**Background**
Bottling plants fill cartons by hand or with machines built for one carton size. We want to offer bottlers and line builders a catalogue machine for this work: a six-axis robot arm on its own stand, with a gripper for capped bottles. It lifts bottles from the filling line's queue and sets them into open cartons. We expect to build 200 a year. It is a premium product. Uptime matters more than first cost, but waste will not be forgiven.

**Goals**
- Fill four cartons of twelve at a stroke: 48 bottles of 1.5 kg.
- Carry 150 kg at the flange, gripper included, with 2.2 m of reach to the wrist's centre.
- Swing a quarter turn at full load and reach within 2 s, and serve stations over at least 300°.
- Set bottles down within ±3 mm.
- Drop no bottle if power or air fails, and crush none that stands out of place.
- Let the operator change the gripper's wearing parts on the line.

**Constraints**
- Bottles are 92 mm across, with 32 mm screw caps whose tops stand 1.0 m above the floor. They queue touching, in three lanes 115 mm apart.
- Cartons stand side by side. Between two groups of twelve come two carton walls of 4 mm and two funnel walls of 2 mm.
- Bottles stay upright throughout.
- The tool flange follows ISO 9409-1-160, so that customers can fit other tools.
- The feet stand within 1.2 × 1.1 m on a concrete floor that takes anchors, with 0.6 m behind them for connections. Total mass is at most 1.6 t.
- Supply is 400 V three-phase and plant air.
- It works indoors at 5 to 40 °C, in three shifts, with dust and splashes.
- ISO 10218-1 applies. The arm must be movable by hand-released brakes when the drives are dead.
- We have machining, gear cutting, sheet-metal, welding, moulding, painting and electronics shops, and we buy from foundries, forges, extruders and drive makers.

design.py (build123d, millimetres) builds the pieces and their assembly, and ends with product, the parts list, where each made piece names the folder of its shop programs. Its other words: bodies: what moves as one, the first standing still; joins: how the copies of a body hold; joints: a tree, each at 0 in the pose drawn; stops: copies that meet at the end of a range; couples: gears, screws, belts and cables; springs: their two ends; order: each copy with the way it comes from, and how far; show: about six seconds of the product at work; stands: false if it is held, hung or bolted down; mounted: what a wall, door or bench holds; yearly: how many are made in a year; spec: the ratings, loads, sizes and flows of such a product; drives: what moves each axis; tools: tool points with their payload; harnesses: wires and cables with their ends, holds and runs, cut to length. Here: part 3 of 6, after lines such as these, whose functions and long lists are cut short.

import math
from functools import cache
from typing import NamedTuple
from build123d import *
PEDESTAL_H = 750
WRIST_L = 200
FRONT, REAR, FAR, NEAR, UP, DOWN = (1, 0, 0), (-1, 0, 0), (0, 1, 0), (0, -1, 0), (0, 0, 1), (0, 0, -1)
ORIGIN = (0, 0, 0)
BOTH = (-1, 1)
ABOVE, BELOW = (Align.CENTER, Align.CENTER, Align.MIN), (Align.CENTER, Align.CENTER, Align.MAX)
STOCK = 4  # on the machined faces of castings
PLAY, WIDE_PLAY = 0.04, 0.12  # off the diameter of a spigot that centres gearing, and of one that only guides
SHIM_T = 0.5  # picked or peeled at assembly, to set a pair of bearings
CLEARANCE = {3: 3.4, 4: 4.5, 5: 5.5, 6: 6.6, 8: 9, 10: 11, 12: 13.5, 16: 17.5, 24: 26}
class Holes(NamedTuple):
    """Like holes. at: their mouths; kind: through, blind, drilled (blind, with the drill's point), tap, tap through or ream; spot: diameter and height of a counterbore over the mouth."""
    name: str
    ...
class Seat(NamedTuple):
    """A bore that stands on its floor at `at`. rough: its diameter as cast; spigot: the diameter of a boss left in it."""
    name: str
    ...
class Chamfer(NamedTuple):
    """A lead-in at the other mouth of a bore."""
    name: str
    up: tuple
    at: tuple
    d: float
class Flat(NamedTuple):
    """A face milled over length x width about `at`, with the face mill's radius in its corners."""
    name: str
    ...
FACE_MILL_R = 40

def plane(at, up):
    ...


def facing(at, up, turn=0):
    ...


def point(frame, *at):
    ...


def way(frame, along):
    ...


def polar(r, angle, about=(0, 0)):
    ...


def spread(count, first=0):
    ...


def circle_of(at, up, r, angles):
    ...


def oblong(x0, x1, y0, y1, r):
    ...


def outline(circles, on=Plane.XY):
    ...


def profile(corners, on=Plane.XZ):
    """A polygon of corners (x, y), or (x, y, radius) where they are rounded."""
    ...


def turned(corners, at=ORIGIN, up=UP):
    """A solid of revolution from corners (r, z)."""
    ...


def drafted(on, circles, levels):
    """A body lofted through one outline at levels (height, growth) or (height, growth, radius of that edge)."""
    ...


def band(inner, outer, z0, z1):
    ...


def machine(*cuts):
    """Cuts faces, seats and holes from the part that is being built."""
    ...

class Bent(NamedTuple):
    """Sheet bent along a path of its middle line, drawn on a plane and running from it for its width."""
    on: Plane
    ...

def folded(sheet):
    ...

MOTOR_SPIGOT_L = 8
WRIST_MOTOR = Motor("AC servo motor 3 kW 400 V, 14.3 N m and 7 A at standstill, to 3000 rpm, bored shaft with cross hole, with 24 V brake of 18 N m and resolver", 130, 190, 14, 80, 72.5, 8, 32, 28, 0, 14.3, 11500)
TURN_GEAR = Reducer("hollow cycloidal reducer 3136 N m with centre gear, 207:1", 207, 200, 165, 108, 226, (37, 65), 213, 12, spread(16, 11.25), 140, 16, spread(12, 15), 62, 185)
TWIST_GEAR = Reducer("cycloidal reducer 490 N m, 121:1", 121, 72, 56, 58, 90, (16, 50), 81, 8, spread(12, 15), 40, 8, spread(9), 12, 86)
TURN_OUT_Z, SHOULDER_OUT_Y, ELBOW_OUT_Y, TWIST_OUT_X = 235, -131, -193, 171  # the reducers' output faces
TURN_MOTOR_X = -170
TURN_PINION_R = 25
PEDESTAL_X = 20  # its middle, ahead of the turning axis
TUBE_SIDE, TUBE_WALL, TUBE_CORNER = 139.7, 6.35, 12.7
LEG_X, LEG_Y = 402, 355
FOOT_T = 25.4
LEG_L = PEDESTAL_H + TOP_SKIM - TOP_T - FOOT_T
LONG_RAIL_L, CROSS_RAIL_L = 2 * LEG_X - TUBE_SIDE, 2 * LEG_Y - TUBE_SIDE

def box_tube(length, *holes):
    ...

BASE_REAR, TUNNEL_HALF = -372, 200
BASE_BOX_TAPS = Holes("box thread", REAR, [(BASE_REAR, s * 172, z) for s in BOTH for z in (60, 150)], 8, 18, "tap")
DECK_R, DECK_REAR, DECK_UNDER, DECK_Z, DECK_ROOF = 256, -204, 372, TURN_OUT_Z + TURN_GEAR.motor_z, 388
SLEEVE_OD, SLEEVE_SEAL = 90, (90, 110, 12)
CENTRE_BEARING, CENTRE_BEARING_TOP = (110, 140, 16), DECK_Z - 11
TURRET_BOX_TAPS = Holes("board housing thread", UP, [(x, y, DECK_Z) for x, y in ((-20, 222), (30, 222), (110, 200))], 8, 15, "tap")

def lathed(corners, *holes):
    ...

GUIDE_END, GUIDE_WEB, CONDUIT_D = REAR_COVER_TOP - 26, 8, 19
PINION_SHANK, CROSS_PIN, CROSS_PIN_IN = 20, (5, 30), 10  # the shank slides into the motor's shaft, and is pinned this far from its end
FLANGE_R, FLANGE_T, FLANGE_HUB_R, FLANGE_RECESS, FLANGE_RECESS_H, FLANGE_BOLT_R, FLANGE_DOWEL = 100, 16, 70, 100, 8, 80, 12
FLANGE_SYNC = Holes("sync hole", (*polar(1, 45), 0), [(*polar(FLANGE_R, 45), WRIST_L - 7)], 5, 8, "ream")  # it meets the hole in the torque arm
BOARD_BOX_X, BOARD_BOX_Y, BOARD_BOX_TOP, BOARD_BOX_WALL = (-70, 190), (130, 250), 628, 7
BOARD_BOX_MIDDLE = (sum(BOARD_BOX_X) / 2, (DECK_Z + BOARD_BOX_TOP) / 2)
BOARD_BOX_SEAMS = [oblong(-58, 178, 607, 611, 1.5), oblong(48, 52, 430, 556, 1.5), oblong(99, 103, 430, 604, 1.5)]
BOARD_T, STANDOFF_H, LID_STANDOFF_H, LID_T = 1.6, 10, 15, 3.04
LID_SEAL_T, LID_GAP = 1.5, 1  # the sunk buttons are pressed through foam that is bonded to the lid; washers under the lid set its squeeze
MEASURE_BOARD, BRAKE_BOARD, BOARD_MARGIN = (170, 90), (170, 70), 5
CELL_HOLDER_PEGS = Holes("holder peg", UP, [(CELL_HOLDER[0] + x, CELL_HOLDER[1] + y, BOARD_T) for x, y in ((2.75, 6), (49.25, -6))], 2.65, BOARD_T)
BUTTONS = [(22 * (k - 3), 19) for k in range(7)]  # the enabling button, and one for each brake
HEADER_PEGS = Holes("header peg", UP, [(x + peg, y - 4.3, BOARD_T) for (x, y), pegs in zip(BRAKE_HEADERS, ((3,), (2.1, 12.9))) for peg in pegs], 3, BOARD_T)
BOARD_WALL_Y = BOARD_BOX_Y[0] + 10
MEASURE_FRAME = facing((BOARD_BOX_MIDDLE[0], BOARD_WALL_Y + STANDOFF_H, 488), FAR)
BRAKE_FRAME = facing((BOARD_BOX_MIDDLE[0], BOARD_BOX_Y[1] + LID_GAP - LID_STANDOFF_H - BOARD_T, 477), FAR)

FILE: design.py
LID_FRAME = facing((BOARD_BOX_MIDDLE[0], BOARD_BOX_Y[1], BOARD_BOX_MIDDLE[1]), FAR)
LID_SIZE = (BOARD_BOX_X[1] - BOARD_BOX_X[0], BOARD_BOX_TOP - DECK_Z - 2)


def board_holes(size):
    x, y = (side / 2 - BOARD_MARGIN for side in size)
    return Holes("screw hole", UP, [(k * x, s * y, BOARD_T) for k in (-1, 0, 1) for s in BOTH], 3.2, BOARD_T)


def on_lid(places):
    return [(*point(LID_FRAME.inverse() * BRAKE_FRAME, x, y, 0)[:2], LID_T) for x, y, *_ in places]


LID_BOLTS = Holes("screw hole", UP, [(a * (LID_SIZE[0] / 2 - 9), b * (LID_SIZE[1] / 2 - 9), LID_T) for a in (-1, 0, 1) for b in (-1, 0, 1) if a or b], CLEARANCE[5], LID_T)
LID_BOARD_BOLTS = Holes("standoff screw hole", UP, on_lid(board_holes(BRAKE_BOARD).at), CLEARANCE[3], LID_T)
LID_BUTTON_HOLES = Holes("button hole", UP, on_lid(BUTTONS), 14, LID_T)
BOARD_BOX_FACES = [Flat("lid face", FAR, point(LID_FRAME), 300, 250, STOCK + 1), Flat("sole", DOWN, (BOARD_BOX_MIDDLE[0], 190, DECK_Z), 300, 160, 8)]
BOARD_BOX_BOLTS = Holes("screw hole", DOWN, TURRET_BOX_TAPS.at, CLEARANCE[8], BOARD_BOX_WALL + 1)
BOARD_BOX_LID_TAPS = Holes("lid thread", FAR, [point(LID_FRAME, x, y, 0) for x, y, _ in LID_BOLTS.at], 5, 12, "tap")
BOARD_BOX_BOARD_TAPS = Holes("standoff thread", FAR, [point(MEASURE_FRAME, x, y, -STANDOFF_H) for x, y, _ in board_holes(MEASURE_BOARD).at], 3, 10, "tap through")
BOARD_BOX_ENTRY = Holes("cable entry", NEAR, [(50, BOARD_BOX_Y[0], 580)], 32, 10)
BOARD_BOX_CLAMP_TAP = Holes("clamp post thread", NEAR, [(0, BOARD_BOX_Y[0], 462)], 8, 10, "tap through")


@cache
def board_housing_skin():
    outside = oblong(*BOARD_BOX_X, DECK_Z - 6, BOARD_BOX_TOP, 12)
    with BuildPart() as skin:
        add(drafted(Plane.XZ, outside, [(-BOARD_BOX_Y[1] - STOCK, 0), (-BOARD_BOX_Y[0], -2.5, 5)]))
        add([drafted(Plane.XZ, seam, [(-BOARD_BOX_Y[0] - 1, -0.6), (1 - BOARD_BOX_Y[0], 0.6)]) for seam in BOARD_BOX_SEAMS], mode=Mode.SUBTRACT)
    return skin.part


@cache
def board_housing_room():
    inside = oblong(BOARD_BOX_X[0] + BOARD_BOX_WALL, BOARD_BOX_X[1] - BOARD_BOX_WALL, DECK_Z + BOARD_BOX_WALL + 1, BOARD_BOX_TOP - BOARD_BOX_WALL, 32)
    with BuildPart() as room:
        add(drafted(Plane.XZ, inside, [(-BOARD_BOX_Y[1] - 50, -2), (-BOARD_BOX_Y[1] - STOCK, 0), (-BOARD_WALL_Y, 0, 4)]))
        for x, y, _ in (at for at in LID_BOLTS.at if not at[0] * at[1]):
            add(drafted(Plane(LID_FRAME), [(x, y, 9), (2 * x, 2 * y, 9)], [(-18, 0), (STOCK, 0)]), mode=Mode.SUBTRACT)
    return room.part


def make_board_housing():
    with BuildPart() as housing:
        add(board_housing_skin())
        add(board_housing_room(), mode=Mode.SUBTRACT)
        machine(*BOARD_BOX_FACES, BOARD_BOX_BOLTS, BOARD_BOX_LID_TAPS, BOARD_BOX_BOARD_TAPS, BOARD_BOX_ENTRY, BOARD_BOX_CLAMP_TAP)
    return housing.part


def plate(size, t, corner, *holes):
    with BuildPart() as piece:
        with BuildSketch():
            RectangleRounded(*size, corner)
        extrude(amount=t)
        machine(*holes)
    return piece.part


def make_board_lid():
    return plate(LID_SIZE, LID_T, 10, LID_BOLTS, LID_BOARD_BOLTS, LID_BUTTON_HOLES)


def make_lid_seal():
    return plate(LID_SIZE, LID_SEAL_T, 10, LID_BOLTS._replace(d=10.2), LID_BOARD_BOLTS._replace(d=7))


def make_measurement_board():
    return plate(MEASURE_BOARD, BOARD_T, 2, board_holes(MEASURE_BOARD), CELL_HOLDER_PEGS)


def make_brake_board():
    return plate(BRAKE_BOARD, BOARD_T, 2, board_holes(BRAKE_BOARD), HEADER_PEGS)


# ---------------------------------------------------------------- connector box and valve panel

SHEET_T, SHEET_R = 2.28, 3
# Wall, floor and rim are TIG welded all round, and the box has a gasket at the base, under the lid and under the socket plate
BOX_SEAL_T, BOX_SEAL_GAP = 3, 2.5
BOX_REAR, BOX_FRONT, BOX_HALF, BOX_Z, BOX_FLOOR_Z, RIM_REAR, LID_REAR = -575, BASE_REAR - BOX_SEAL_GAP, 200, (6, 184), 22, -596, -618
BOX_MIDDLE_Z = 102
BOX_MOUTH_AT, BOX_MOUTH = (BOX_FRONT, 0, BOX_MIDDLE_Z), (310, 134)
SOCKET_WINDOW_AT, SOCKET_WINDOW, SOCKET_PLATE = (BOX_REAR, -85, BOX_MIDDLE_Z), (170, 140), (220, 160)
SOCKET_FRAME = facing(SOCKET_WINDOW_AT, REAR) * Pos(0, 0, BOX_SEAL_GAP)
POWER_SOCKET_AT, SIGNAL_SOCKET_AT = (-40, 0, SHEET_T), (30, 27, SHEET_T)  # on the socket plate
POWER_CUTOUT, POWER_SCREWS = (36, 112), [(a * 16, b * 65) for a in BOTH for b in BOTH]  # heavy-duty bulkhead housing, size 24B
SIGNAL_BOLT_R = 16  # M23 socket with a 28 mm flange
CLINCH = {3: (4.2, 6.3, 1.5), 4: (5.4, 7.9, 2), 5: (6.4, 8.7, 2)}  # self-clinching nuts: hole, body, height


def mirrored(half):
    return half + [(a, -b) for a, b in half[::-1]]


MID = SHEET_T / 2
BOX_WALL = Bent(Plane.XY.offset(BOX_Z[0]), mirrored([(BOX_FRONT, BOX_HALF - MID), (BOX_REAR + MID, BOX_HALF - MID)]), BOX_Z[1] - BOX_Z[0], SHEET_T, SHEET_R)
BOX_FLOOR = Bent(Plane.ZX.offset(SHEET_T - BOX_HALF), [(BOX_Z[1], BOX_FRONT - MID), (BOX_FLOOR_Z - MID, BOX_FRONT - MID), (BOX_FLOOR_Z - MID, BOX_REAR + SHEET_T)], 2 * (BOX_HALF - SHEET_T), SHEET_T, SHEET_R)
BOX_BOLTS = Holes("screw hole", REAR, [(BOX_FRONT - SHEET_T, y, z) for _, y, z in BASE_BOX_TAPS.at], CLEARANCE[8], SHEET_T)
RIM_OPENING = oblong(BOX_REAR + 3, BOX_FRONT - 22, 22 - BOX_HALF, BOX_HALF - 22, 8)
RIM_SCREWS = [(x, k * (BOX_HALF - 11)) for x, ks in ((RIM_REAR + 9, (-1, 0, 1)), ((RIM_REAR + BOX_FRONT) / 2, BOTH), (BOX_FRONT - 11, (-1, 0, 1))) for k in ks]
BOX_LID_BOLTS, BOX_LID_NUTS = (Holes(name, UP, [(*at, SHEET_T) for at in RIM_SCREWS], d, SHEET_T) for name, d in (("screw hole", CLEARANCE[5]), ("nut hole", CLINCH[5][0])))
SOCKET_PLATE_BOLTS = Holes("screw hole", UP, [(s * 100, k * 58, SHEET_T) for s in BOTH for k in (-1, 0, 1)], CLEARANCE[5], SHEET_T)
SOCKET_PLATE_NUTS = Holes("nut hole", REAR, [point(SOCKET_FRAME, x, y, -BOX_SEAL_GAP) for x, y, _ in SOCKET_PLATE_BOLTS.at], CLINCH[5][0], SHEET_T)
BOX_SOCKET_HOLES = [Holes("nut hole", UP, [point(Pos(POWER_SOCKET_AT), *at, 0) for at in POWER_SCREWS], CLINCH[4][0], SHEET_T),
                    Holes("nut hole", UP, circle_of(SIGNAL_SOCKET_AT, UP, SIGNAL_BOLT_R, spread(4, 45)), CLINCH[3][0], SHEET_T), Holes("socket hole", UP, [SIGNAL_SOCKET_AT], 20, SHEET_T)]
BOX_EARTH_HOLE = Holes("earth stud hole", REAR, [(BOX_REAR, 45, 150)], 6, SHEET_T)
BOX_CLAMP_BOLT = Holes("clamp post hole", UP, [(-404, 0, BOX_FLOOR_Z)], CLEARANCE[8], SHEET_T)
BOX_HOSE_WAY = Holes("hose way", UP, [(-535, 105, BOX_FLOOR_Z)], 32, SHEET_T)
BOX_RELIEFS = Holes("corner relief", UP, [(BOX_REAR + SHEET_T, s * (BOX_HALF - SHEET_T), BOX_FLOOR_Z) for s in BOTH], 7, SHEET_T)  # the weld closes them

PANEL_X, PANEL_HALF, PANEL_Z = -500, 330, (-520, -50)
LEG_REAR = PEDESTAL_X - LEG_X - TUBE_SIDE / 2
VALVE_PANEL = Bent(Plane.XY.offset(PANEL_Z[0]), mirrored([(LEG_REAR - MID, PANEL_HALF + 42), (LEG_REAR - MID, PANEL_HALF), (PANEL_X + MID, PANEL_HALF)]), PANEL_Z[1] - PANEL_Z[0], SHEET_T, SHEET_R)
PANEL_SCREWS_Z = (-90, -480)
PANEL_BOLTS = Holes("screw hole", REAR, [(LEG_REAR - SHEET_T, s * LEG_Y, z) for s in BOTH for z in PANEL_SCREWS_Z], CLEARANCE[6] + 1, SHEET_T)
LEG_MIDDLE = FOOT_T + LEG_L / 2 - PEDESTAL_H
LEG_TAPS = Holes("panel thread", REAR, [(-TUBE_SIDE / 2, 0, z - LEG_MIDDLE) for z in PANEL_SCREWS_Z], 6, TUBE_WALL, "tap through")
TUBE_VENT = Holes("vent", FRONT, [(TUBE_SIDE / 2, 0, -200)], 6, TUBE_WALL)
VALVES = [facing((PANEL_X, y, z), REAR) for y in (-275, 10) for z in (-135, -280)]
REGULATORS = [facing((PANEL_X, y, -425), REAR) for y in (-130, 110)]
VALVE_SCREWS, REGULATOR_SCREWS = [(-12, -22), (12, 22)], [(s * 32, 20) for s in BOTH]
REGULATOR_FOOT = 6
PRESSURE_SWITCH, SWITCH_SCREWS = facing((PANEL_X, 125, -125), REAR), [(s * 14, s * 14) for s in BOTH]
PANEL_NUTS = Holes("nut hole", REAR, [point(unit, *at, 0) for units, screws in ((VALVES, VALVE_SCREWS), (REGULATORS, REGULATOR_SCREWS), ([PRESSURE_SWITCH], SWITCH_SCREWS))
                                      for unit in units for at in screws], CLINCH[4][0], SHEET_T)


def sheet_piece(sheet, *holes):
    with BuildPart() as piece:
        add(folded(sheet))
        machine(*holes)
    return piece.part


def windowed(piece, on, size):
    with BuildPart() as cut:
        add(piece)
        with BuildSketch(on):
            RectangleRounded(*size, 3)
        extrude(amount=BOX_SEAL_T, both=True, mode=Mode.SUBTRACT)
    return cut.part


def make_connector_box():
    return windowed(sheet_piece(BOX_WALL, SOCKET_PLATE_NUTS, BOX_EARTH_HOLE), plane(SOCKET_WINDOW_AT, REAR), SOCKET_WINDOW)


def make_box_floor():
    return windowed(sheet_piece(BOX_FLOOR, BOX_BOLTS, BOX_CLAMP_BOLT, BOX_HOSE_WAY, BOX_RELIEFS), plane(BOX_MOUTH_AT, REAR), BOX_MOUTH)


def box_top(rear, t, hole, opening=None):
    with BuildPart() as sheet:
        with BuildSketch():
            add(outline(oblong(rear, BOX_FRONT, -BOX_HALF, BOX_HALF, 2)))
            if opening:
                add(outline(opening), mode=Mode.SUBTRACT)
            with Locations(*RIM_SCREWS):
                Circle(hole / 2, mode=Mode.SUBTRACT)
        extrude(amount=t, dir=UP)
    return sheet.part


def make_box_rim():
    return box_top(RIM_REAR, SHEET_T, BOX_LID_NUTS.d, RIM_OPENING)


def make_box_lid_gasket():
    return box_top(RIM_REAR, BOX_SEAL_T, BOX_LID_BOLTS.d, RIM_OPENING)


def make_box_lid():
    return box_top(LID_REAR, SHEET_T, BOX_LID_BOLTS.d)


def make_socket_plate():
    return windowed(plate(SOCKET_PLATE, SHEET_T, 4, SOCKET_PLATE_BOLTS, *BOX_SOCKET_HOLES), plane(POWER_SOCKET_AT, UP), POWER_CUTOUT)


def box_gasket(size, window, screws, d):
    return windowed(plate(size, BOX_SEAL_T, 4, Holes("screw hole", DOWN, [(x, y, 0) for x, y in screws], d, BOX_SEAL_T)), Plane.XY, window)


def make_socket_gasket():
    return box_gasket(SOCKET_PLATE, SOCKET_WINDOW, [at[:2] for at in SOCKET_PLATE_BOLTS.at], SOCKET_PLATE_BOLTS.d)


def make_base_gasket():
    return box_gasket((384, 154), BOX_MOUTH, [(y, BOX_MIDDLE_Z - z) for _, y, z in BOX_BOLTS.at], BOX_BOLTS.d)


def make_valve_panel():
    return sheet_piece(VALVE_PANEL, PANEL_BOLTS, PANEL_NUTS)


def make_front_leg():
    return box_tube(LEG_L, TUBE_VENT)


def make_rear_leg():
    return box_tube(LEG_L, TUBE_VENT, LEG_TAPS)


def make_long_rail():
    return box_tube(LONG_RAIL_L, TUBE_VENT)


def make_cross_rail():
    return box_tube(CROSS_RAIL_L, TUBE_VENT)


# ---------------------------------------------------------------- gripper, about the middle of the flange's face

FRAME_L, FRAME_W, FRAME_TOP = 1600, 480, -60
PROFILE_W, PROFILE_H, CORE_HOLE = 40, 80, 6.8
SLOT = [(4.1, 0), (4.1, 4.3), (10, 4.3), (10, 6.5), (4.3, 12.2)]  # slot 8: half width, and depth
SLOT_LIP = SLOT[1][1]
PROFILE_VOIDS = [[(5, -11), (16, -4), (16, 4), (5, 11), (-5, 11), (-16, 4), (-16, -4), (-5, -11)],
                 *[[(15 * a + u, 35 * b + v) for u, v in ((-3, -3), (3, -3), (3, 3), (-3, 3))] for a in BOTH for b in BOTH]]
RAIL_X, FRAME_MIDDLE, FRAME_UNDER = (FRAME_W - PROFILE_W) / 2, FRAME_TOP - PROFILE_H / 2, FRAME_TOP - PROFILE_H
CROSS_PROFILE_L, CROSS_PROFILES_Y = FRAME_W - 2 * PROFILE_W, (-780, -160, 160, 780)
ADAPTER, ADAPTER_T = (FRAME_W, 360), 31.75
# The air feed-through reaches down through the adapter plate, and stands on a saddle that is screwed under it
HUB_T, HUB_WELL = 80, 224
SADDLE, SADDLE_H = (192, 276), 38.1
SADDLE_FLOOR = SADDLE_H - HUB_T - FRAME_TOP
# Bottles of 92 mm queue touching, in three lanes. Four carriages of twelve heads pick them up closed, and part on the way to the cases:
# each gap takes two carton walls of 4 and two funnel walls of 2, and leaves 9 a side.
HEAD_PITCH, ROW_PITCH, HEADS_IN_ROW, CASE_GAP_Y = 92, 115, 4, 30
CARRIAGE_L, CARRIAGE_STEPS = HEADS_IN_ROW * HEAD_PITCH, (-1.5, -0.5, 0.5, 1.5)
CARRIAGE_GAP = 16  # more than the inner stroke, so that nothing meets if an inner carriage starts before the outer one
ROWS_X, HEADS_Y = (-ROW_PITCH, 0, ROW_PITCH), [HEAD_PITCH * (k - (HEADS_IN_ROW - 1) / 2) for k in range(HEADS_IN_ROW)]
GUIDE_H, GUIDE_RAIL_SEAT, BLOCK_HOLES = 16, 5.5, [(a * 12.5, b * 10) for a in BOTH for b in BOTH]  # miniature profile rail of size 15 and its blocks
GUIDE_RAIL_SCREWS_Y = [s * y for s in BOTH for y in (60, 220, 340, 420, 540, 660, 780)]

BAR_W, BAR_T, BARS_Y = 31.75, 12.7, (-162.5, 99)  # the second bar carries the lug, and leaves room for the hoses beyond it
STRIP, STRIP_T = (348, 22), 3.04
BAR_L, BAR_TOP, BLOCKS = FRAME_W - 2 * STRIP_T, FRAME_UNDER - GUIDE_H, [(s * RAIL_X, 1.5) for s in BOTH]
CYLINDERS = {"Inner": (0.5 * CASE_GAP_Y, 44.5, 45), "Outer": (1.5 * CASE_GAP_Y, 74.5, 185)}  # stroke, and the length of body and push rod
CYLINDER_X, CYLINDER_SIDE, CYLINDER_BORE, CYLINDER_ROD, CYLINDER_BAR = ROW_PITCH / 2, 52, 40, 16, 2.5
DRIVE_LUG = (38.1, BAR_T, FRAME_MIDDLE - BAR_TOP + 11)
ROD_OUT = (CARRIAGE_L - DRIVE_LUG[1] - PROFILE_W) / 2 + BARS_Y[1] - CROSS_PROFILES_Y[2] - sum(CYLINDERS["Inner"][1:])  # of a piston rod that is drawn in
HEAD_RAIL_W, HEAD_RAIL_T, HEAD_RAIL_L = 25.4, 19.05, CARRIAGE_L - CARRIAGE_GAP
STEM_TOP = BAR_TOP - BAR_T - HEAD_RAIL_T
STEM_D, STEM_L, STEM_BORE, STEM_PORT_Z = 22.225, 74, 7.95, -54
STEM_FLATS, STEM_FLATS_Z = 19, (-14, 3)  # they stand in a groove of the rail, and so turn every air port the same way
RAIL_GROOVE = (STEM_FLATS + 0.2, STEM_FLATS_Z[1])
COLLAR_H, COLLAR_ROOF, GUIDE_PLATE_T, GUIDE_PLATE = 26, 3, 6.35, (2 * ROW_PITCH + 44, CARRIAGE_L - CARRIAGE_GAP)
SPRING_TOP = -STEM_L - COLLAR_H - GUIDE_PLATE_T  # the underside of the guide plate, from which cup, plug, sleeve and mouth ring are measured
CUP_TOP, CUP_BORE, CUP_SHOULDER = -25, 16, -87
CUP_TRAVEL = GUIDE_PLATE_T + COLLAR_H - COLLAR_ROOF - CUP_TOP
SPRING_OD, SPRING_WIRE, SPRING_COILS, SPRING_FREE, SPRING_FITTED = 30.5, 1.8, 4.5, 80, 72
STEM_END = SPRING_TOP + CUP_SHOULDER
HOOPS_Y, HOOP_TOP, HOOP_W, HOOP_T = (-570, -300, 300, 570), 72, 40, 3.04
DISTRIBUTOR_X, DISTRIBUTOR_SCREWS = -55, (-60, 60)
DISTRIBUTORS = [(HOOPS_Y[0], -1), (HOOPS_Y[2], 1)]  # y, and the end of the frame that each feeds

GRIPPER_ANGLES = [a for a in spread(12) if a % 90]  # with the carriages off, a long key reaches these screws from below
HUB_BOLTS = Holes("screw hole", UP, circle_of(ORIGIN, UP, FLANGE_BOLT_R, GRIPPER_ANGLES), CLEARANCE[12], HUB_T)
HUB_DOWEL = Holes("dowel hole", UP, [(0, FLANGE_BOLT_R, 0)], FLANGE_DOWEL, HUB_T, "ream")
SADDLE_BED = Flat("hub bed", UP, (0, 0, SADDLE_FLOOR), SADDLE[0] + 3 * FACE_MILL_R, HUB_WELL, SADDLE_H - SADDLE_FLOOR)
SADDLE_PILOT = Seat("hub pilot", UP, (0, 0, 3), FLANGE_RECESS, SADDLE_FLOOR - 3, fit=True)  # pilot and dowel to ISO 9409-1-160, as on the flange
SADDLE_DOWEL = Holes("dowel hole", UP, [(0, FLANGE_BOLT_R, SADDLE_FLOOR)], FLANGE_DOWEL, SADDLE_FLOOR + 1, "ream")
SADDLE_HUB_BOLTS = Holes("hub screw hole", DOWN, circle_of((0, 0, 3), UP, FLANGE_BOLT_R, GRIPPER_ANGLES), CLEARANCE[12], SADDLE_FLOOR - 3, spot=(20, 3))
SADDLE_BOLTS = Holes("screw hole", DOWN, [(x, s * 125, 0) for s in BOTH for x in (-81, -27, 27, 81)], CLEARANCE[10], SADDLE_H)
ADAPTER_TAPS = Holes("saddle thread", DOWN, SADDLE_BOLTS.at, 10, ADAPTER_T, "tap through")
ADAPTER_BOLTS = Holes("frame screw hole", UP, [(s * RAIL_X, y, ADAPTER_T - 7) for s in BOTH for y in (-150, -50, 50, 150)], CLEARANCE[8], ADAPTER_T - 7, spot=(15, 7))
ADAPTER_WAYS = [Seat("hub well", UP, (0, 0, -0.3), HUB_WELL, ADAPTER_T + 0.3),
                *[Seat(name, UP, (a * x, b * y, -0.3), d, ADAPTER_T + 0.3) for name, x, y, d in (("hose way", 158, 50, 80), ("lightening hole", 150, 135, 60)) for a in BOTH for b in BOTH]]
PROFILE_BOLTS = Holes("screw hole", FRONT, [(PROFILE_W / 2 - 13, s * PROFILE_W / 2, y) for y in CROSS_PROFILES_Y for s in BOTH], CLEARANCE[8], PROFILE_W - 13, spot=(14, 13))
PROFILE_TAPS = [Holes("end thread", up, [(0, s * PROFILE_W / 2, up[2] * CROSS_PROFILE_L / 2) for s in BOTH], 8, 22, "tap") for up in (UP, DOWN)]
PROFILE_DRAINS = Holes("drain hole", FRONT, [(PROFILE_W / 2, a * PROFILE_W / 2, b * (CROSS_PROFILE_L / 2 - 38)) for a in BOTH for b in BOTH], 8, PROFILE_W)
BAR_BOLTS = Holes("block screw hole", DOWN, [(x + u, y + v, -BAR_T) for x, y in BLOCKS for u, v in BLOCK_HOLES], CLEARANCE[3], BAR_T)
BAR_TAPS = Holes("rail thread", DOWN, [(x, 0, -BAR_T) for x in ROWS_X], 8, BAR_T, "tap through")
BAR_END_TAPS = [Holes("strip thread", up, [(up[0] * BAR_L / 2, 0, -BAR_T / 2)], 4, 10, "tap") for up in (REAR, FRONT)]
DRIVE_LUG_TAPS = Holes("bar thread", DOWN, [(s * 12, 0, 0) for s in BOTH], 6, 16, "tap")
DRIVE_LUG_BOLT = Holes("rod screw hole", FAR, [(0, DRIVE_LUG[1] / 2, FRAME_MIDDLE - BAR_TOP)], CLEARANCE[8] + 1, DRIVE_LUG[1])  # wide, so that the rod finds its own line
BAR_LUG_BOLTS = Holes("lug screw hole", DOWN, [(CYLINDER_X + x, 0, -BAR_T) for x, _, _ in DRIVE_LUG_TAPS.at], CLEARANCE[6], BAR_T)
STRIP_BOLTS = Holes("screw hole", UP, [(y, (BAR_T - STRIP[1]) / 2, STRIP_T) for y in BARS_Y], CLEARANCE[4], STRIP_T)
HEAD_RAIL_WEB = HEAD_RAIL_T - RAIL_GROOVE[1]
HEAD_RAIL_SECTION = mirrored([(0, HEAD_RAIL_W / 2), (-HEAD_RAIL_T, HEAD_RAIL_W / 2), (-HEAD_RAIL_T, RAIL_GROOVE[0] / 2), (-HEAD_RAIL_WEB, RAIL_GROOVE[0] / 2)])  # z, x
HEAD_RAIL_BOLTS = Holes("screw hole", DOWN, [(0, y, -HEAD_RAIL_WEB) for y in BARS_Y], CLEARANCE[8], HEAD_RAIL_WEB)
HEAD_RAIL_STEM_BOLTS = Holes("stem screw hole", UP, [(0, y, 0) for y in HEADS_Y], 10.2, HEAD_RAIL_WEB)
GUIDE_PLATE_HOLES = Holes("collar hole", UP, [(x, y, GUIDE_PLATE_T) for x in ROWS_X for y in HEADS_Y], 27, GUIDE_PLATE_T)
HOOP = Bent(Plane.ZX.offset(-HOOP_W / 2), mirrored([(FRAME_TOP + HOOP_T / 2, RAIL_X - 16), (FRAME_TOP + HOOP_T / 2, RAIL_X + 22), (HOOP_TOP - HOOP_T / 2, RAIL_X + 22)]), HOOP_W, HOOP_T, 4)
HOOP_BOLTS = Holes("screw hole", UP, [(s * RAIL_X, 0, FRAME_TOP + HOOP_T) for s in BOTH], CLEARANCE[8], HOOP_T)
HOOP_ACCESS = Holes("access hole", UP, [(s * RAIL_X, 0, HOOP_TOP) for s in BOTH], 14, HOOP_T)
HOOP_VALVE_BOLTS = Holes("screw hole", DOWN, [(DISTRIBUTOR_X + x, 0, HOOP_TOP - HOOP_T) for x in DISTRIBUTOR_SCREWS], CLEARANCE[5], HOOP_T)

# Air at 2 bar enters the stem's port, runs down into the cup, round the plug's skirt and through its notches, and squeezes the rubber sleeve
# round the bottle's cap: 65 N of hold for a bottle of 1.5 kg
# The sleeve's bead is wedged into the plug, and the mouth ring clamps its flange to the cup. With that ring unscrewed by hand,
# sleeve and plug come out from below, and a key reaches the cup screw
# The cup hangs on the head of that hollow screw. It goes 46 down over a cap; if it lands on one instead, it rides up its stem, through the guide plate and into the collar, by as much as 54.
STEM_SLIDE_R, STEM_SEAL, STEM_SEAL_Z = CUP_BORE / 2 - 0.075, (13.5, 1.5), SPRING_TOP + CUP_TOP - 4
STEM = [(STEM_BORE / 2, STEM_END), (7, STEM_END), (STEM_SLIDE_R, STEM_END + 2), (STEM_SLIDE_R, STEM_SEAL_Z - 1), (STEM_SEAL[0] / 2, STEM_SEAL_Z - 1), (STEM_SEAL[0] / 2, STEM_SEAL_Z + 1),
        (STEM_SLIDE_R, STEM_SEAL_Z + 1), (STEM_SLIDE_R, -STEM_L), (STEM_D / 2, -STEM_L), (STEM_D / 2, STEM_FLATS_Z[1]), (STEM_BORE / 2, STEM_FLATS_Z[1])]
STEM_PORT = Holes("air port", REAR, [(-9.8, 0, STEM_PORT_Z)], 5, 7, "tap through", (10, 2))
STEM_TAPS = [Holes("screw thread", up, [(0, 0, z)], 10, depth, "tap") for up, z, depth in ((UP, STEM_FLATS_Z[1], 21), (DOWN, STEM_END, 16))]
CUP_SCREW_D, CUP_SCREW_KEY, CUP_SCREW_Z = 19.05, 4, (-6, 3, 14)  # head, and both ends of the thread; the hexagon goes through, for the air
CUP_SCREW = [(CUP_SCREW_KEY / 2, CUP_SCREW_Z[0]), (CUP_SCREW_D / 2 - 1, CUP_SCREW_Z[0]), (CUP_SCREW_D / 2, CUP_SCREW_Z[0] + 1), (CUP_SCREW_D / 2, 0), (4, 0), (4, CUP_SCREW_Z[1]),
             (5, CUP_SCREW_Z[1]), (5, CUP_SCREW_Z[2] - 1), (4, CUP_SCREW_Z[2]), (CUP_SCREW_KEY / 2, CUP_SCREW_Z[2])]
PLUG_Z, PLUG_SPIGOT_R = (-141.5, -144, -149, -151.5), 17  # top and underside of its rim, and of its sunk floor
CUP_SEAT, MOUTH_TOP, CUP_END, MOUTH_END = -178, -180, -190.5, -200
MOUTH_THREAD, MOUTH_PITCH, CUP_END_R, CUP_FLANGE_R, SQUEEZE = 55, 1.5, 31.5, 17, 0.3
CUP_OUTSIDE = [(10.4, CUP_TOP), (11.1, 5 - SPRING_FITTED), (13.2, 4 - SPRING_FITTED), (13.3, -SPRING_FITTED), (CUP_FLANGE_R, -SPRING_FITTED - 0.1), (CUP_FLANGE_R, -SPRING_FITTED - 3), (12.5, -SPRING_FITTED - 4),
               (14, -106), (27, -122, 10), (CUP_END_R, CUP_END + 2), (CUP_END_R, CUP_END)]
FLANGE_SEAT_R = 26.7  # the thread's core; the sleeve's flange is a push fit in it, and so stays in while the ring goes on
CUP_THREAD_END, RING_THREAD_END, RING_NECK_R = MOUTH_TOP - 1, CUP_END + 2.5, FLANGE_SEAT_R - 0.2
CUP_TAPER = [(25.6, CUP_SEAT), (24.4, PLUG_Z[0] + 0.5)]
CUP_INSIDE = [(MOUTH_THREAD / 2, CUP_END), (MOUTH_THREAD / 2, CUP_THREAD_END), (FLANGE_SEAT_R, CUP_THREAD_END), (FLANGE_SEAT_R, CUP_SEAT), *CUP_TAPER, (23.3, CUP_TAPER[1][1]),
              (23, -125), (21.8, -121.5), (10.5, -107), (10, CUP_SHOULDER), (CUP_BORE / 2 - 0.15, CUP_SHOULDER), (CUP_BORE / 2 - 0.75, CUP_TOP)]
CUP_SLIDE = Holes("stem bore", UP, [(0, 0, CUP_TOP)], CUP_BORE, CUP_TOP - CUP_SHOULDER, "ream")
CUP_LEAD_IN = Chamfer("stem bore", UP, CUP_SLIDE.at[0], CUP_BORE)
MOUTH_OUTSIDE = [(RING_NECK_R, MOUTH_TOP), (RING_NECK_R, CUP_THREAD_END), (MOUTH_THREAD / 2, CUP_THREAD_END - 1), (MOUTH_THREAD / 2, RING_THREAD_END), (RING_NECK_R, RING_THREAD_END - 0.6),
                 (RING_NECK_R, CUP_END), (CUP_END_R, CUP_END - 0.5), (38, MOUTH_END + 2.5), (38, MOUTH_END)]
MOUTH_INSIDE = [(35.5, MOUTH_END), (25.6, CUP_END - 1.9), (24, CUP_END + 0.2), (23.4, MOUTH_TOP)]
PLUG_SKIRT_R = 22.3
SLEEVE_PLUG = [(0, PLUG_Z[2]), (PLUG_SPIGOT_R - 2.5, PLUG_Z[2]), (PLUG_SPIGOT_R - 2.2, PLUG_Z[0]), (CUP_TAPER[1][0] - 0.3, PLUG_Z[0]), (CUP_TAPER[0][0] - 0.3, CUP_SEAT), (23.7, CUP_SEAT),
               (PLUG_SKIRT_R, PLUG_Z[1]), (PLUG_SPIGOT_R + 0.1, PLUG_Z[1]), (PLUG_SPIGOT_R, PLUG_Z[3]), (0, PLUG_Z[3])]
PLUG_NOTCH = [(-4.1, CUP_SEAT - 1), (4.1, CUP_SEAT - 1), (3.5, CUP_SEAT + 8), (-3.5, CUP_SEAT + 8)]
SLEEVE_INSIDE = [(PLUG_SPIGOT_R - SQUEEZE, PLUG_Z[1]), (PLUG_SPIGOT_R - SQUEEZE + 0.1, PLUG_Z[3]), (17.8, -169), (21.2, CUP_SEAT + 0.5), (23.2, MOUTH_TOP - SQUEEZE)]
SLEEVE_OUTSIDE = [(FLANGE_SEAT_R + SQUEEZE, MOUTH_TOP - SQUEEZE), (FLANGE_SEAT_R + SQUEEZE, CUP_SEAT), (23.5, CUP_SEAT), (19.8, -168), (19, PLUG_Z[2] - 1), (PLUG_SKIRT_R + SQUEEZE + 0.1, PLUG_Z[2]), (PLUG_SKIRT_R + SQUEEZE, PLUG_Z[1])]


def profile_section():
    """The outline of the 40 x 80 profile with its six slots."""
    a, b = PROFILE_W / 2, PROFILE_H / 2
    slot = [(-half, depth) for half, depth in SLOT] + SLOT[::-1]
    half = [(-a + 1.5, -b), *[(u, v - b) for u, v in slot], (a - 1.5, -b), (a, 1.5 - b), *[(a - v, y + u) for y in (-a, a) for u, v in slot], (a, b - 1.5)]
    return half + [(-x, -y) for x, y in half]


def slotted_profile(length, *holes):
    with BuildPart() as bar:
        with BuildSketch():
            Polygon(*profile_section(), align=None)
            for void in PROFILE_VOIDS:
                Polygon(*void, align=None, mode=Mode.SUBTRACT)
            with GridLocations(0, PROFILE_W, 1, 2):
                Circle(CORE_HOLE / 2, mode=Mode.SUBTRACT)
        extrude(amount=length / 2, both=True)
        machine(*holes)
    return bar.part


def make_long_profile():
    return slotted_profile(FRAME_L, PROFILE_BOLTS)


def make_cross_profile():
    return slotted_profile(CROSS_PROFILE_L, *PROFILE_TAPS, PROFILE_DRAINS)


# The ring of the air feed-through is kept from turning by an arm under one of the twist reducer's screws
AIR_RING_Z, AIR_RING_PAD, TORQUE_ARM_W, TORQUE_ARM_T, TORQUE_ARM_SCREW = (-14.5, -0.5), FLANGE_R + 4, 26, 3.04, 10
TORQUE_ARM_TOP, TORQUE_ARM_TURN = WRIST_L - TWIST_OUT_X + TWIST_GEAR.flange[0], Rot(0, 0, TWIST_GEAR.case_angles[TORQUE_ARM_SCREW])
TORQUE_ARM_PATH = [(AIR_RING_Z[0], AIR_RING_PAD + TORQUE_ARM_T / 2), (TORQUE_ARM_TOP - TORQUE_ARM_T / 2, AIR_RING_PAD + TORQUE_ARM_T / 2), (TORQUE_ARM_TOP - TORQUE_ARM_T / 2, TWIST_GEAR.body_r + 0.5)]
TORQUE_ARM = Bent(Plane.ZX.offset(-TORQUE_ARM_W / 2), TORQUE_ARM_PATH, TORQUE_ARM_W, TORQUE_ARM_T, 4)
TORQUE_ARM_FOOT = Holes("reducer screw hole", UP, [(TWIST_GEAR.case_bolt_r, 0, TORQUE_ARM_TOP)], CLEARANCE[8], TORQUE_ARM_T)
TORQUE_ARM_BOLTS = Holes("screw hole", FRONT, [(AIR_RING_PAD + TORQUE_ARM_T, s * 6, sum(AIR_RING_Z) / 2) for s in BOTH], CLEARANCE[4], TORQUE_ARM_T)
TORQUE_ARM_SYNC = Holes("sync hole", FRONT, [(AIR_RING_PAD + TORQUE_ARM_T, 0, WRIST_L - FLANGE_SYNC.at[0][2])], FLANGE_SYNC.d, TORQUE_ARM_T)


def make_torque_arm():
    return sheet_piece(TORQUE_ARM, TORQUE_ARM_FOOT, TORQUE_ARM_BOLTS, TORQUE_ARM_SYNC)


# The hoses are tied to a bracket on that ring, so that the bend axis doesn't lever on their fittings
AIR_BLOCK_END, BRACKET_W, BRACKET_KNEE, BRACKET_LEAN, BRACKET_L = 133, 36, 22, 30, 28
BRACKET_BEND = (BRACKET_KNEE, AIR_BLOCK_END + MID)
HOSE_BRACKET = Bent(Plane.ZX.offset(-BRACKET_W / 2), [polar(BRACKET_L, BRACKET_LEAN, BRACKET_BEND), BRACKET_BEND, (AIR_RING_Z[0], AIR_BLOCK_END + MID)], BRACKET_W, SHEET_T, SHEET_R)
BRACKET_TIE = Pos(AIR_BLOCK_END + MID, 0, BRACKET_KNEE) * Rot(0, BRACKET_LEAN, 0) * Pos(0, 0, BRACKET_L - 9)
BRACKET_BOLTS = Holes("screw hole", FRONT, [(AIR_BLOCK_END + SHEET_T, s * 10, sum(AIR_RING_Z) / 2) for s in BOTH], CLEARANCE[4], SHEET_T)
BRACKET_TIE_HOLES = Holes("tie hole", way(BRACKET_TIE, FRONT), [point(BRACKET_TIE, MID, s * 11, 0) for s in BOTH], 5.5, SHEET_T)


def make_hose_bracket():
    return sheet_piece(HOSE_BRACKET, BRACKET_BOLTS, BRACKET_TIE_HOLES)


def make_adapter_plate():
    return plate(ADAPTER, ADAPTER_T, 10, *ADAPTER_WAYS, ADAPTER_TAPS, ADAPTER_BOLTS)


def make_saddle():
    return plate(SADDLE, SADDLE_H, 6, SADDLE_BED, SADDLE_PILOT, SADDLE_DOWEL, SADDLE_HUB_BOLTS, SADDLE_BOLTS)


def make_cross_bar():
    with BuildPart() as bar:
        Box(BAR_L, BAR_W, BAR_T, align=BELOW)
        machine(BAR_BOLTS, BAR_TAPS, *BAR_END_TAPS, BAR_LUG_BOLTS)
    return bar.part


def make_drive_lug():
    with BuildPart() as lug:
        Box(*DRIVE_LUG, align=ABOVE)
        machine(DRIVE_LUG_TAPS, DRIVE_LUG_BOLT)
    return lug.part


def make_side_strip():
    return plate(STRIP, STRIP_T, 2, STRIP_BOLTS)


def make_head_rail():
    with BuildPart() as rail:
        extrude(profile(HEAD_RAIL_SECTION, Plane.ZX), HEAD_RAIL_L / 2, both=True)
        machine(HEAD_RAIL_BOLTS, HEAD_RAIL_STEM_BOLTS)
    return rail.part


def make_guide_plate():
    with BuildPart() as guide:
        add(plate(GUIDE_PLATE, GUIDE_PLATE_T, 8, GUIDE_PLATE_HOLES))
        with BuildSketch(), GridLocations(ROW_PITCH, 0, 2, 1):
            RectangleRounded(ROW_PITCH - 44, 3 * HEAD_PITCH + 40, 10)
        extrude(amount=GUIDE_PLATE_T, mode=Mode.SUBTRACT)
    return guide.part


def make_hoop():
    return sheet_piece(HOOP, HOOP_BOLTS, HOOP_ACCESS, HOOP_VALVE_BOLTS)


def make_stem():
    with BuildPart() as stem:
        add(lathed(STEM, STEM_PORT, *STEM_TAPS))
        with Locations((0, 0, STEM_FLATS_Z[0])), GridLocations(STEM_FLATS + STEM_D, 0, 2, 1):
            Box(STEM_D, STEM_D, STEM_D, align=ABOVE, mode=Mode.SUBTRACT)
    return stem.part


def make_cup_screw():
    with BuildPart() as screw:
        add(lathed(CUP_SCREW))
        with BuildSketch():
            RegularPolygon(CUP_SCREW_KEY / 2 + 0.02, 6, major_radius=False)
        extrude(amount=CUP_SCREW_Z[2], both=True, mode=Mode.SUBTRACT)
    return screw.part


def make_head_spring():
    return lathed(band(SPRING_OD / 2 - SPRING_WIRE, SPRING_OD / 2, 0, SPRING_FITTED))


COLLAR_SPIGOT_R, COLLAR_END, COLLAR_FLANGE_R = GUIDE_PLATE_HOLES.d / 2 - 0.15, -GUIDE_PLATE_T - 3, 19  # the spigot locates the guide plate, and its end the spring
COLLAR_INSIDE = [(11.6, COLLAR_END), (11.2, COLLAR_H - COLLAR_ROOF), (8.2, COLLAR_H - COLLAR_ROOF), (8.1, COLLAR_H)]
COLLAR = [*COLLAR_INSIDE, (12, COLLAR_H), (13, COLLAR_H - 1), (13.6, 3, 2), (COLLAR_FLANGE_R, 3), (COLLAR_FLANGE_R, 0), (COLLAR_SPIGOT_R, 0), (COLLAR_SPIGOT_R - 0.15, COLLAR_END)]


def make_collar():
    return lathed(COLLAR)


def make_cup():
    return lathed(CUP_OUTSIDE + CUP_INSIDE, CUP_SLIDE, CUP_LEAD_IN)


def make_sleeve_plug():
    with BuildPart() as plug:
        revolve(profile(SLEEVE_PLUG), Axis.Z)
        extrude(profile(PLUG_NOTCH), CUP_END_R, both=True, mode=Mode.SUBTRACT)
    return plug.part


def make_grip_sleeve():
    return lathed(SLEEVE_INSIDE + SLEEVE_OUTSIDE)


def make_mouth_ring():
    return lathed(MOUTH_OUTSIDE + MOUTH_INSIDE)


# ---------------------------------------------------------------- bought motors: housing, stator, rotor, bearings, brake, resolver

CORD, GROOVE_DEPTH, GROOVE_W = 2.5, 2, 3.4  # O-rings on the spigots
MOTOR_BEARING_W, MOTOR_COVER_NOTCH = 12, 44


def motor_stations(motor):
    """Radius of the bore and of the bearings, and the heights of the rear bearing and of the resolver."""
    return round(0.37 * motor.square), motor.shaft / 2 + 12, round(0.62 * motor.length), motor.length - 26


def motor_sockets(motor):
    """The mouths of the power socket and of the resolver socket."""
    if motor.socket_z:
        return [facing((motor.square / 2 + 4, s * motor.square / 8, motor.socket_z), FRONT) for s in BOTH]
    return [facing((15, s * 30, motor.length + 2), UP) for s in BOTH]


def motor_bolts(motor):
    return Holes("screw hole", UP, circle_of((0, 0, motor.flange), UP, motor.bolt_r, spread(4, 45)), CLEARANCE[motor.screw], motor.flange)


def groove(r, z):
    return turned(band(r - GROOVE_DEPTH, r + 1, z - GROOVE_W / 2, z + GROOVE_W / 2))


def make_motor_housing(motor):
    """Frame, end shields, cover and the cover's screws are drawn as one"""
    bore, bearing, rear, _ = motor_stations(motor)
    shaft, flute, cover_screw = motor.shaft / 2 + 0.5, 1.1 * motor.screw, make_cap_screw(5, 8)
    with BuildPart() as housing:
        for z0, z1, side in ((0, motor.flange, motor.square), (motor.flange, motor.length - 52, motor.square - 6), (motor.length - 52, motor.length, motor.square - 3)):
            with BuildSketch(Plane.XY.offset(z0)) as section:
                Rectangle(side, side)
                chamfer(section.vertices(), 0.075 * motor.square)
                if z0:
                    with PolarLocations(motor.bolt_r + flute, 4, 45):
                        SlotCenterToCenter(2 * flute, 2 * flute, mode=Mode.SUBTRACT)
            extrude(amount=z1 - z0)
        Cylinder((motor.spigot - PLAY) / 2, MOTOR_SPIGOT_L, align=BELOW)
        chamfer(housing.edges().sort_by(Axis.Z)[0], 0.5)
        add(groove(motor.spigot / 2, -MOTOR_SPIGOT_L / 2), mode=Mode.SUBTRACT)
        add(turned([(0, -10), (shaft, -10), (shaft, 2), (bearing, 2), (bearing, 2 + MOTOR_BEARING_W), (bore, 2 + MOTOR_BEARING_W), (bore, rear), (bearing, rear),
                    (bearing, rear + MOTOR_BEARING_W), (bore, rear + MOTOR_BEARING_W), (bore, motor.length - 6), (0, motor.length - 6)]), mode=Mode.SUBTRACT)
        with Locations(*motor_sockets(motor)):
            Cylinder(11, 8, align=BELOW)
        with Locations((0, 0, motor.length - MOTOR_COVER_NOTCH)), GridLocations(0.56 * motor.square, motor.square - 13, 2, 2):
            Cylinder(6.5, MOTOR_COVER_NOTCH, align=ABOVE, mode=Mode.SUBTRACT)
            add(cover_screw)
        machine(motor_bolts(motor))
    return housing.part


def make_motor_stator(motor):
    bore, _, rear, _ = motor_stations(motor)
    gap = 0.6 * bore
    return lathed([(gap + 3, 18), (bore - 4, 18), (bore - 4, 30), (bore, 30), (bore, rear - 16), (bore - 4, rear - 16), (bore - 4, rear - 4), (gap + 3, rear - 4), (gap + 3, rear - 16), (gap, rear - 16), (gap, 30), (gap + 3, 30)])


def shaft_key(motor, length, mode=Mode.ADD):
    Box(0.6 * motor.shaft, 0.3 * motor.shaft, length, align=(Align.MIN, Align.CENTER, Align.MIN), mode=mode)


def shaft_taps(motor):
    """The thread in the shaft's end that draws the input gear on."""
    size = 8 if motor.shaft > 20 else 5
    return [] if motor is WRIST_MOTOR else [Holes("shaft thread", DOWN, [(0, 0, -motor.out)], size, 3 * size, "blind")]


def make_motor_rotor(motor):
    bore, _, rear, _ = motor_stations(motor)
    r, magnets, front = motor.shaft / 2, 0.6 * bore - 0.8, 2 + MOTOR_BEARING_W
    with BuildPart() as rotor:
        add(turned([(0, -motor.out), (r, -motor.out), (r, front), (r + 3, front), (r + 3, 30), (magnets, 30), (magnets, rear - 16), (r + 3, rear - 16), (r + 3, rear), (r, rear), (r, motor.length - 9), (0, motor.length - 9)]))
        with Locations((0, 0, -motor.out)):
            if motor is WRIST_MOTOR:
                Cylinder(PINION_SHANK / 2, 30, align=ABOVE, mode=Mode.SUBTRACT)
                with Locations((0, 0, CROSS_PIN_IN)):
                    Cylinder(CROSS_PIN[0] / 2, 2 * motor.shaft, rotation=(0, 90, 0), mode=Mode.SUBTRACT)
            else:
                shaft_key(motor, motor.out - 16)
        machine(*shaft_taps(motor))
    return rotor.part


def make_motor_bearing(motor):
    return lathed(band(motor.shaft / 2 + 0.02, motor_stations(motor)[1], 0, MOTOR_BEARING_W))


def make_motor_brake(motor):
    bore, _, rear, resolver = motor_stations(motor)
    return lathed(band(motor.shaft / 2 + 0.3, bore, rear + MOTOR_BEARING_W, resolver - 2))


def make_motor_resolver(motor):
    return lathed(band(motor.shaft / 2 + 0.3, motor.shaft / 2 + 14, motor_stations(motor)[3], motor.length - 6))


# ---------------------------------------------------------------- bought reducers: pin housing, carrier halves, cranks, discs, bearings, seal

CASE_GAP, ECCENTRIC, SPUR_W = 6, 1.5, 11
CENTRE_GEAR_Z, CENTRE_JOURNAL_R = (127, 147), 56
CARRIER_DOWEL = Holes("dowel hole", DOWN, [(-TWIST_GEAR.out_bolt_r, 0, 0)], 6, 11, "ream")


def reducer_stations(gear):
    """The bore for the main bearings, their width, and the heights between which the discs lie."""
    return round((2 * gear.body_r + gear.carrier_r) / 3), round(0.17 * gear.length), round(0.39 * gear.length), round(0.72 * gear.length)


def crank_circle(gear):
    return round((gear.carrier_r + gear.sun_r) / 2) - 2


def case_bolts(gear):
    z0, z1 = gear.flange
    return Holes("screw hole", DOWN, circle_of((0, 0, z0), UP, gear.case_bolt_r, gear.case_angles), CLEARANCE[gear.case_screw], z1 - z0)


def carrier_taps(gear):
    return Holes("output thread", DOWN, circle_of(ORIGIN, UP, gear.out_bolt_r, gear.out_angles), gear.out_screw, 2 * gear.out_screw, "blind")


def make_pin_housing(gear):
    bore, _, low, high = reducer_stations(gear)
    r, (z0, z1), pins = gear.body_r - PLAY / 2, gear.flange, gear.carrier_r + 3
    with BuildPart() as case:
        add(turned([(bore, CASE_GAP), (r, CASE_GAP), (r, z0), (gear.flange_r, z0), (gear.flange_r, z1), (r, z1), (r, gear.length - 0.5), (r - 0.5, gear.length), (bore, gear.length), (bore, high), (pins, high), (pins, low), (bore, low)]))
        add(groove(gear.body_r, z1 + 4), mode=Mode.SUBTRACT)
        if gear is TURN_GEAR:
            with BuildSketch(Plane.XY.offset(z0)), PolarLocations(gear.body_r + 32, len(gear.case_angles)):
                RectangleRounded(60, 56, 12)
            extrude(amount=z1 - z0 - 3, mode=Mode.SUBTRACT)
        machine(case_bolts(gear))
    return case.part


def make_carrier(gear):
    _, _, low, high = reducer_stations(gear)
    r, inner = gear.carrier_r - PLAY / 2, SLEEVE_OD / 2 * (gear is TURN_GEAR)
    with BuildPart() as carrier:
        add(turned([(inner, 0), (r - 0.5, 0), (r, 0.5), (r, low), (inner, low)]))
        with Locations((0, 0, low)):
            with PolarLocations(crank_circle(gear), 3, 60):
                Cylinder(0.18 * gear.carrier_r, high - low, align=ABOVE)
            with PolarLocations(crank_circle(gear), 3):
                Cylinder(0.1 * gear.carrier_r, 5, align=BELOW, mode=Mode.SUBTRACT)
        machine(carrier_taps(gear), *[CARRIER_DOWEL] * (gear is TWIST_GEAR))
    return carrier.part


def make_hold_flange(gear):
    with BuildPart() as flange:
        add(turned(band(CENTRE_JOURNAL_R + 0.03 if gear is TURN_GEAR else gear.sun_r + 2, gear.carrier_r - PLAY / 2, reducer_stations(gear)[3], gear.length)))
        with PolarLocations(crank_circle(gear), 3):
            Hole(0.1 * gear.carrier_r)
    return flange.part


def make_crank(gear):
    _, _, low, high = reducer_stations(gear)
    with BuildPart() as crank:
        spur, journal = crank_circle(gear) - gear.sun_r - 0.3, 0.1 * gear.carrier_r
        add(turned([(0, low - 5), (journal, low - 5), (journal, gear.length + 1), (spur, gear.length + 1), (spur, gear.length + SPUR_W), (0, gear.length + SPUR_W)]))
        with Locations((ECCENTRIC, 0, low), (-ECCENTRIC, 0, (low + high) / 2)):
            Cylinder(0.16 * gear.carrier_r, (high - low) / 2, align=ABOVE)
    return crank.part


def make_cycloid_disc(gear):
    """Its lobes and the housing's pins are left off"""
    _, _, low, high = reducer_stations(gear)
    with BuildPart() as disc:
        with BuildSketch():
            Circle(gear.carrier_r + 1)
            Circle(gear.sun_r + 2, mode=Mode.SUBTRACT)
            with PolarLocations(crank_circle(gear), 3):
                Circle(0.16 * gear.carrier_r, mode=Mode.SUBTRACT)
            with PolarLocations(crank_circle(gear), 3, 60):
                Circle(0.18 * gear.carrier_r + ECCENTRIC + 0.5, mode=Mode.SUBTRACT)
        extrude(amount=(high - low) / 2 - 0.4)
    return disc.part


def make_main_bearing(gear):
    bore, width, _, _ = reducer_stations(gear)
    return lathed(band(gear.carrier_r, bore, 0, width))


def make_reducer_seal(gear):
    bore, width, low, _ = reducer_stations(gear)
    return make_shaft_seal(2 * gear.carrier_r, 2 * bore, min(low - width - CASE_GAP - 1, 12))


def make_input_gear(gear, motor):
    with BuildPart() as pinion:
        r, z0 = (TURN_PINION_R, CENTRE_GEAR_Z[0] - 2) if gear is TURN_GEAR else (gear.sun_r, gear.length - 3)
        add(turned(band(CLEARANCE[shaft_taps(motor)[0].d] / 2, r, z0, gear.motor_z - 12)))
        with Locations((0, 0, gear.motor_z - motor.out)):
            Cylinder(motor.shaft / 2, motor.out, align=ABOVE, mode=Mode.SUBTRACT)
            shaft_key(motor, motor.out, Mode.SUBTRACT)
    return pinion.part


def make_centre_gear():
    (z0, z1), wheel, top = CENTRE_GEAR_Z, -TURN_MOTOR_X - TURN_PINION_R - 0.3, TURN_GEAR.length
    hub, width, end = CENTRE_BEARING[0] / 2 + 0.014, CENTRE_BEARING[2], CENTRE_BEARING_TOP - TURN_OUT_Z
    return lathed([(SLEEVE_OD / 2 + 1, top - 28), (CENTRE_JOURNAL_R, top - 28), (CENTRE_JOURNAL_R, top), (TURN_GEAR.sun_r, top), (TURN_GEAR.sun_r, z0), (wheel, z0), (wheel, z1),
                   (hub + 4, z1), (hub + 4, end - width), (hub, end - width), (hub, end - 1), (SLEEVE_OD / 2 + 1, end - 1)])


# ---------------------------------------------------------------- standard parts

CAP_HEAD = {3: (5.5, 2.5), 4: (7, 3), 5: (8.5, 4), 6: (10, 5), 8: (13, 6), 10: (16, 8), 12: (18, 10), 16: (24, 14)}  # ISO 4762: head and key
WASHER_T = 4
CLAMP_H, CLAMP_AXIS, CLAMP_PITCH, HOSE_BORE = 40, 18.5, 36, 18  # DIN 3015-3 size 3, with its cover plate
CLAMP_BORES = {"Turn clamp": 18, "Twin clamp": 25.4, "Conduit clamp": CONDUIT_D, "Roll clamp": 12}


@cache
def make_cap_screw(size, length):
    head, key = CAP_HEAD[size]
    with BuildPart() as screw:
        add(turned([(0, -length), (size / 2 - 0.5, -length), (size / 2, 0.5 - length), (size / 2, 0), (head / 2, 0), (head / 2, 0.9 * size), (head / 2 - 0.1 * size, size), (0, size)]))
        with BuildSketch(Plane.XY.offset(size)):
            RegularPolygon(key / 2, 6, major_radius=False)
        extrude(amount=-0.55 * size, mode=Mode.SUBTRACT)
    return screw.part


def hexagon_part(flats, height, stud=0, stud_l=0, bore=0, bore_l=0):
    """A bolt, nut or standoff: the hexagon stands on z = 0."""
    with BuildPart() as part:
        with BuildSketch():
            RegularPolygon(flats / 2, 6, major_radius=False)
        extrude(amount=height)
        if stud:
            Cylinder(stud / 2, stud_l, align=BELOW)
        if bore:
            with Locations((0, 0, height)):
                Cylinder(bore / 2, bore_l, align=BELOW, mode=Mode.SUBTRACT)
    return part.part


def make_clinch_nut(size):
    hole, body, height = CLINCH[size]
    return lathed([(size / 2, -0.9), (hole / 2, -0.9), (hole / 2, 0), (body / 2, 0), (body / 2, height), (size / 2, height)])


def make_lock_nut():
    with BuildPart() as nut:
        add([hexagon_part(10, 5.2, bore=6, bore_l=5.2), turned([(3, 5.2), (4.7, 5.2), (4, 7), (3, 7)])])
    return nut.part


def make_shim(bore, outside):
    return lathed(band(bore / 2 + 0.1, outside / 2 - 0.1, 0, SHIM_T))


def make_dowel(d, length):
    return lathed([(0, 0), (d / 2 - 0.4, 0), (d / 2, 1), (d / 2, length - 1), (d / 2 - 0.4, length), (0, length)])


def make_o_ring(seat):
    with BuildPart() as ring:
        Torus(seat / 2 - GROOVE_DEPTH + CORD / 2, CORD / 2)
    return ring.part


def make_shaft_seal(bore, outside, width):
    r, rim_r = bore / 2, outside / 2
    return lathed([(r + 1, 0), (rim_r, 0), (rim_r, width), (rim_r - 2, width), (rim_r - 2, 2), (r + 3, 2), (r + 3, width - 1), (r + 1, width - 1), (r, width - 2), (r, width - 3)])


def make_bearing_ring(size, outer):
    """One ring of a ball bearing; the balls and cage are drawn as part of the outer one"""
    bore, outside, width = size
    split = bore / 2 + (outside - bore) / 6
    if outer:
        lip = outside / 2 - (outside - bore) / 6
        return lathed([(split + 0.05, 1), (lip, 1), (lip, 0), (outside / 2, 0), (outside / 2, width), (lip, width), (lip, width - 1), (split + 0.05, width - 1)])
    return lathed(band(bore / 2, split, 0, width))


TAPER_ROLLER_BEARING_BORE = 17  # bore
TAPER_ROLLER_BEARING_OD = 40  # outside diameter
TAPER_ROLLER_BEARING_T = 13.25  # width in all, back to back
TAPER_ROLLER_BEARING_B = 12  # width of the inner ring
TAPER_ROLLER_BEARING_CW = 11  # width of the outer ring
TAPER_ROLLER_BEARING_RI = 1  # inner ring: corner radius at the back, smallest
TAPER_ROLLER_BEARING_RO = 1.0  # outer ring: corner radius at the back, smallest
TAPER_ROLLER_BEARING_ROLLER = 5.4  # roller diameter, middle
TAPER_ROLLER_BEARING_N = 14  # rollers
TAPER_ROLLER_BEARING_ANGLE = 13.134  # outer raceway from the axis
TAPER_ROLLER_BEARING_LEAN = 11.054  # roller axis from the shaft's axis
TAPER_ROLLER_BEARING_APEX = -66.056  # height where the cones meet
TAPER_ROLLER_BEARING_S = 74.325  # from there to the roller's middle


def make_taper_roller_bearing_outer_ring():
    slope = math.tan(math.radians(TAPER_ROLLER_BEARING_ANGLE))
    with BuildPart() as ring:
        Cylinder(TAPER_ROLLER_BEARING_OD / 2, TAPER_ROLLER_BEARING_CW, align=(Align.CENTER, Align.CENTER, Align.MIN))
        fillet(ring.edges().filter_by(GeomType.CIRCLE).sort_by(Axis.Z)[0], TAPER_ROLLER_BEARING_RO)
        Cone(0.04 - TAPER_ROLLER_BEARING_APEX * slope, 0.04 + (TAPER_ROLLER_BEARING_CW - TAPER_ROLLER_BEARING_APEX) * slope, TAPER_ROLLER_BEARING_CW, align=(Align.CENTER, Align.CENTER, Align.MIN), mode=Mode.SUBTRACT)
    return ring.part
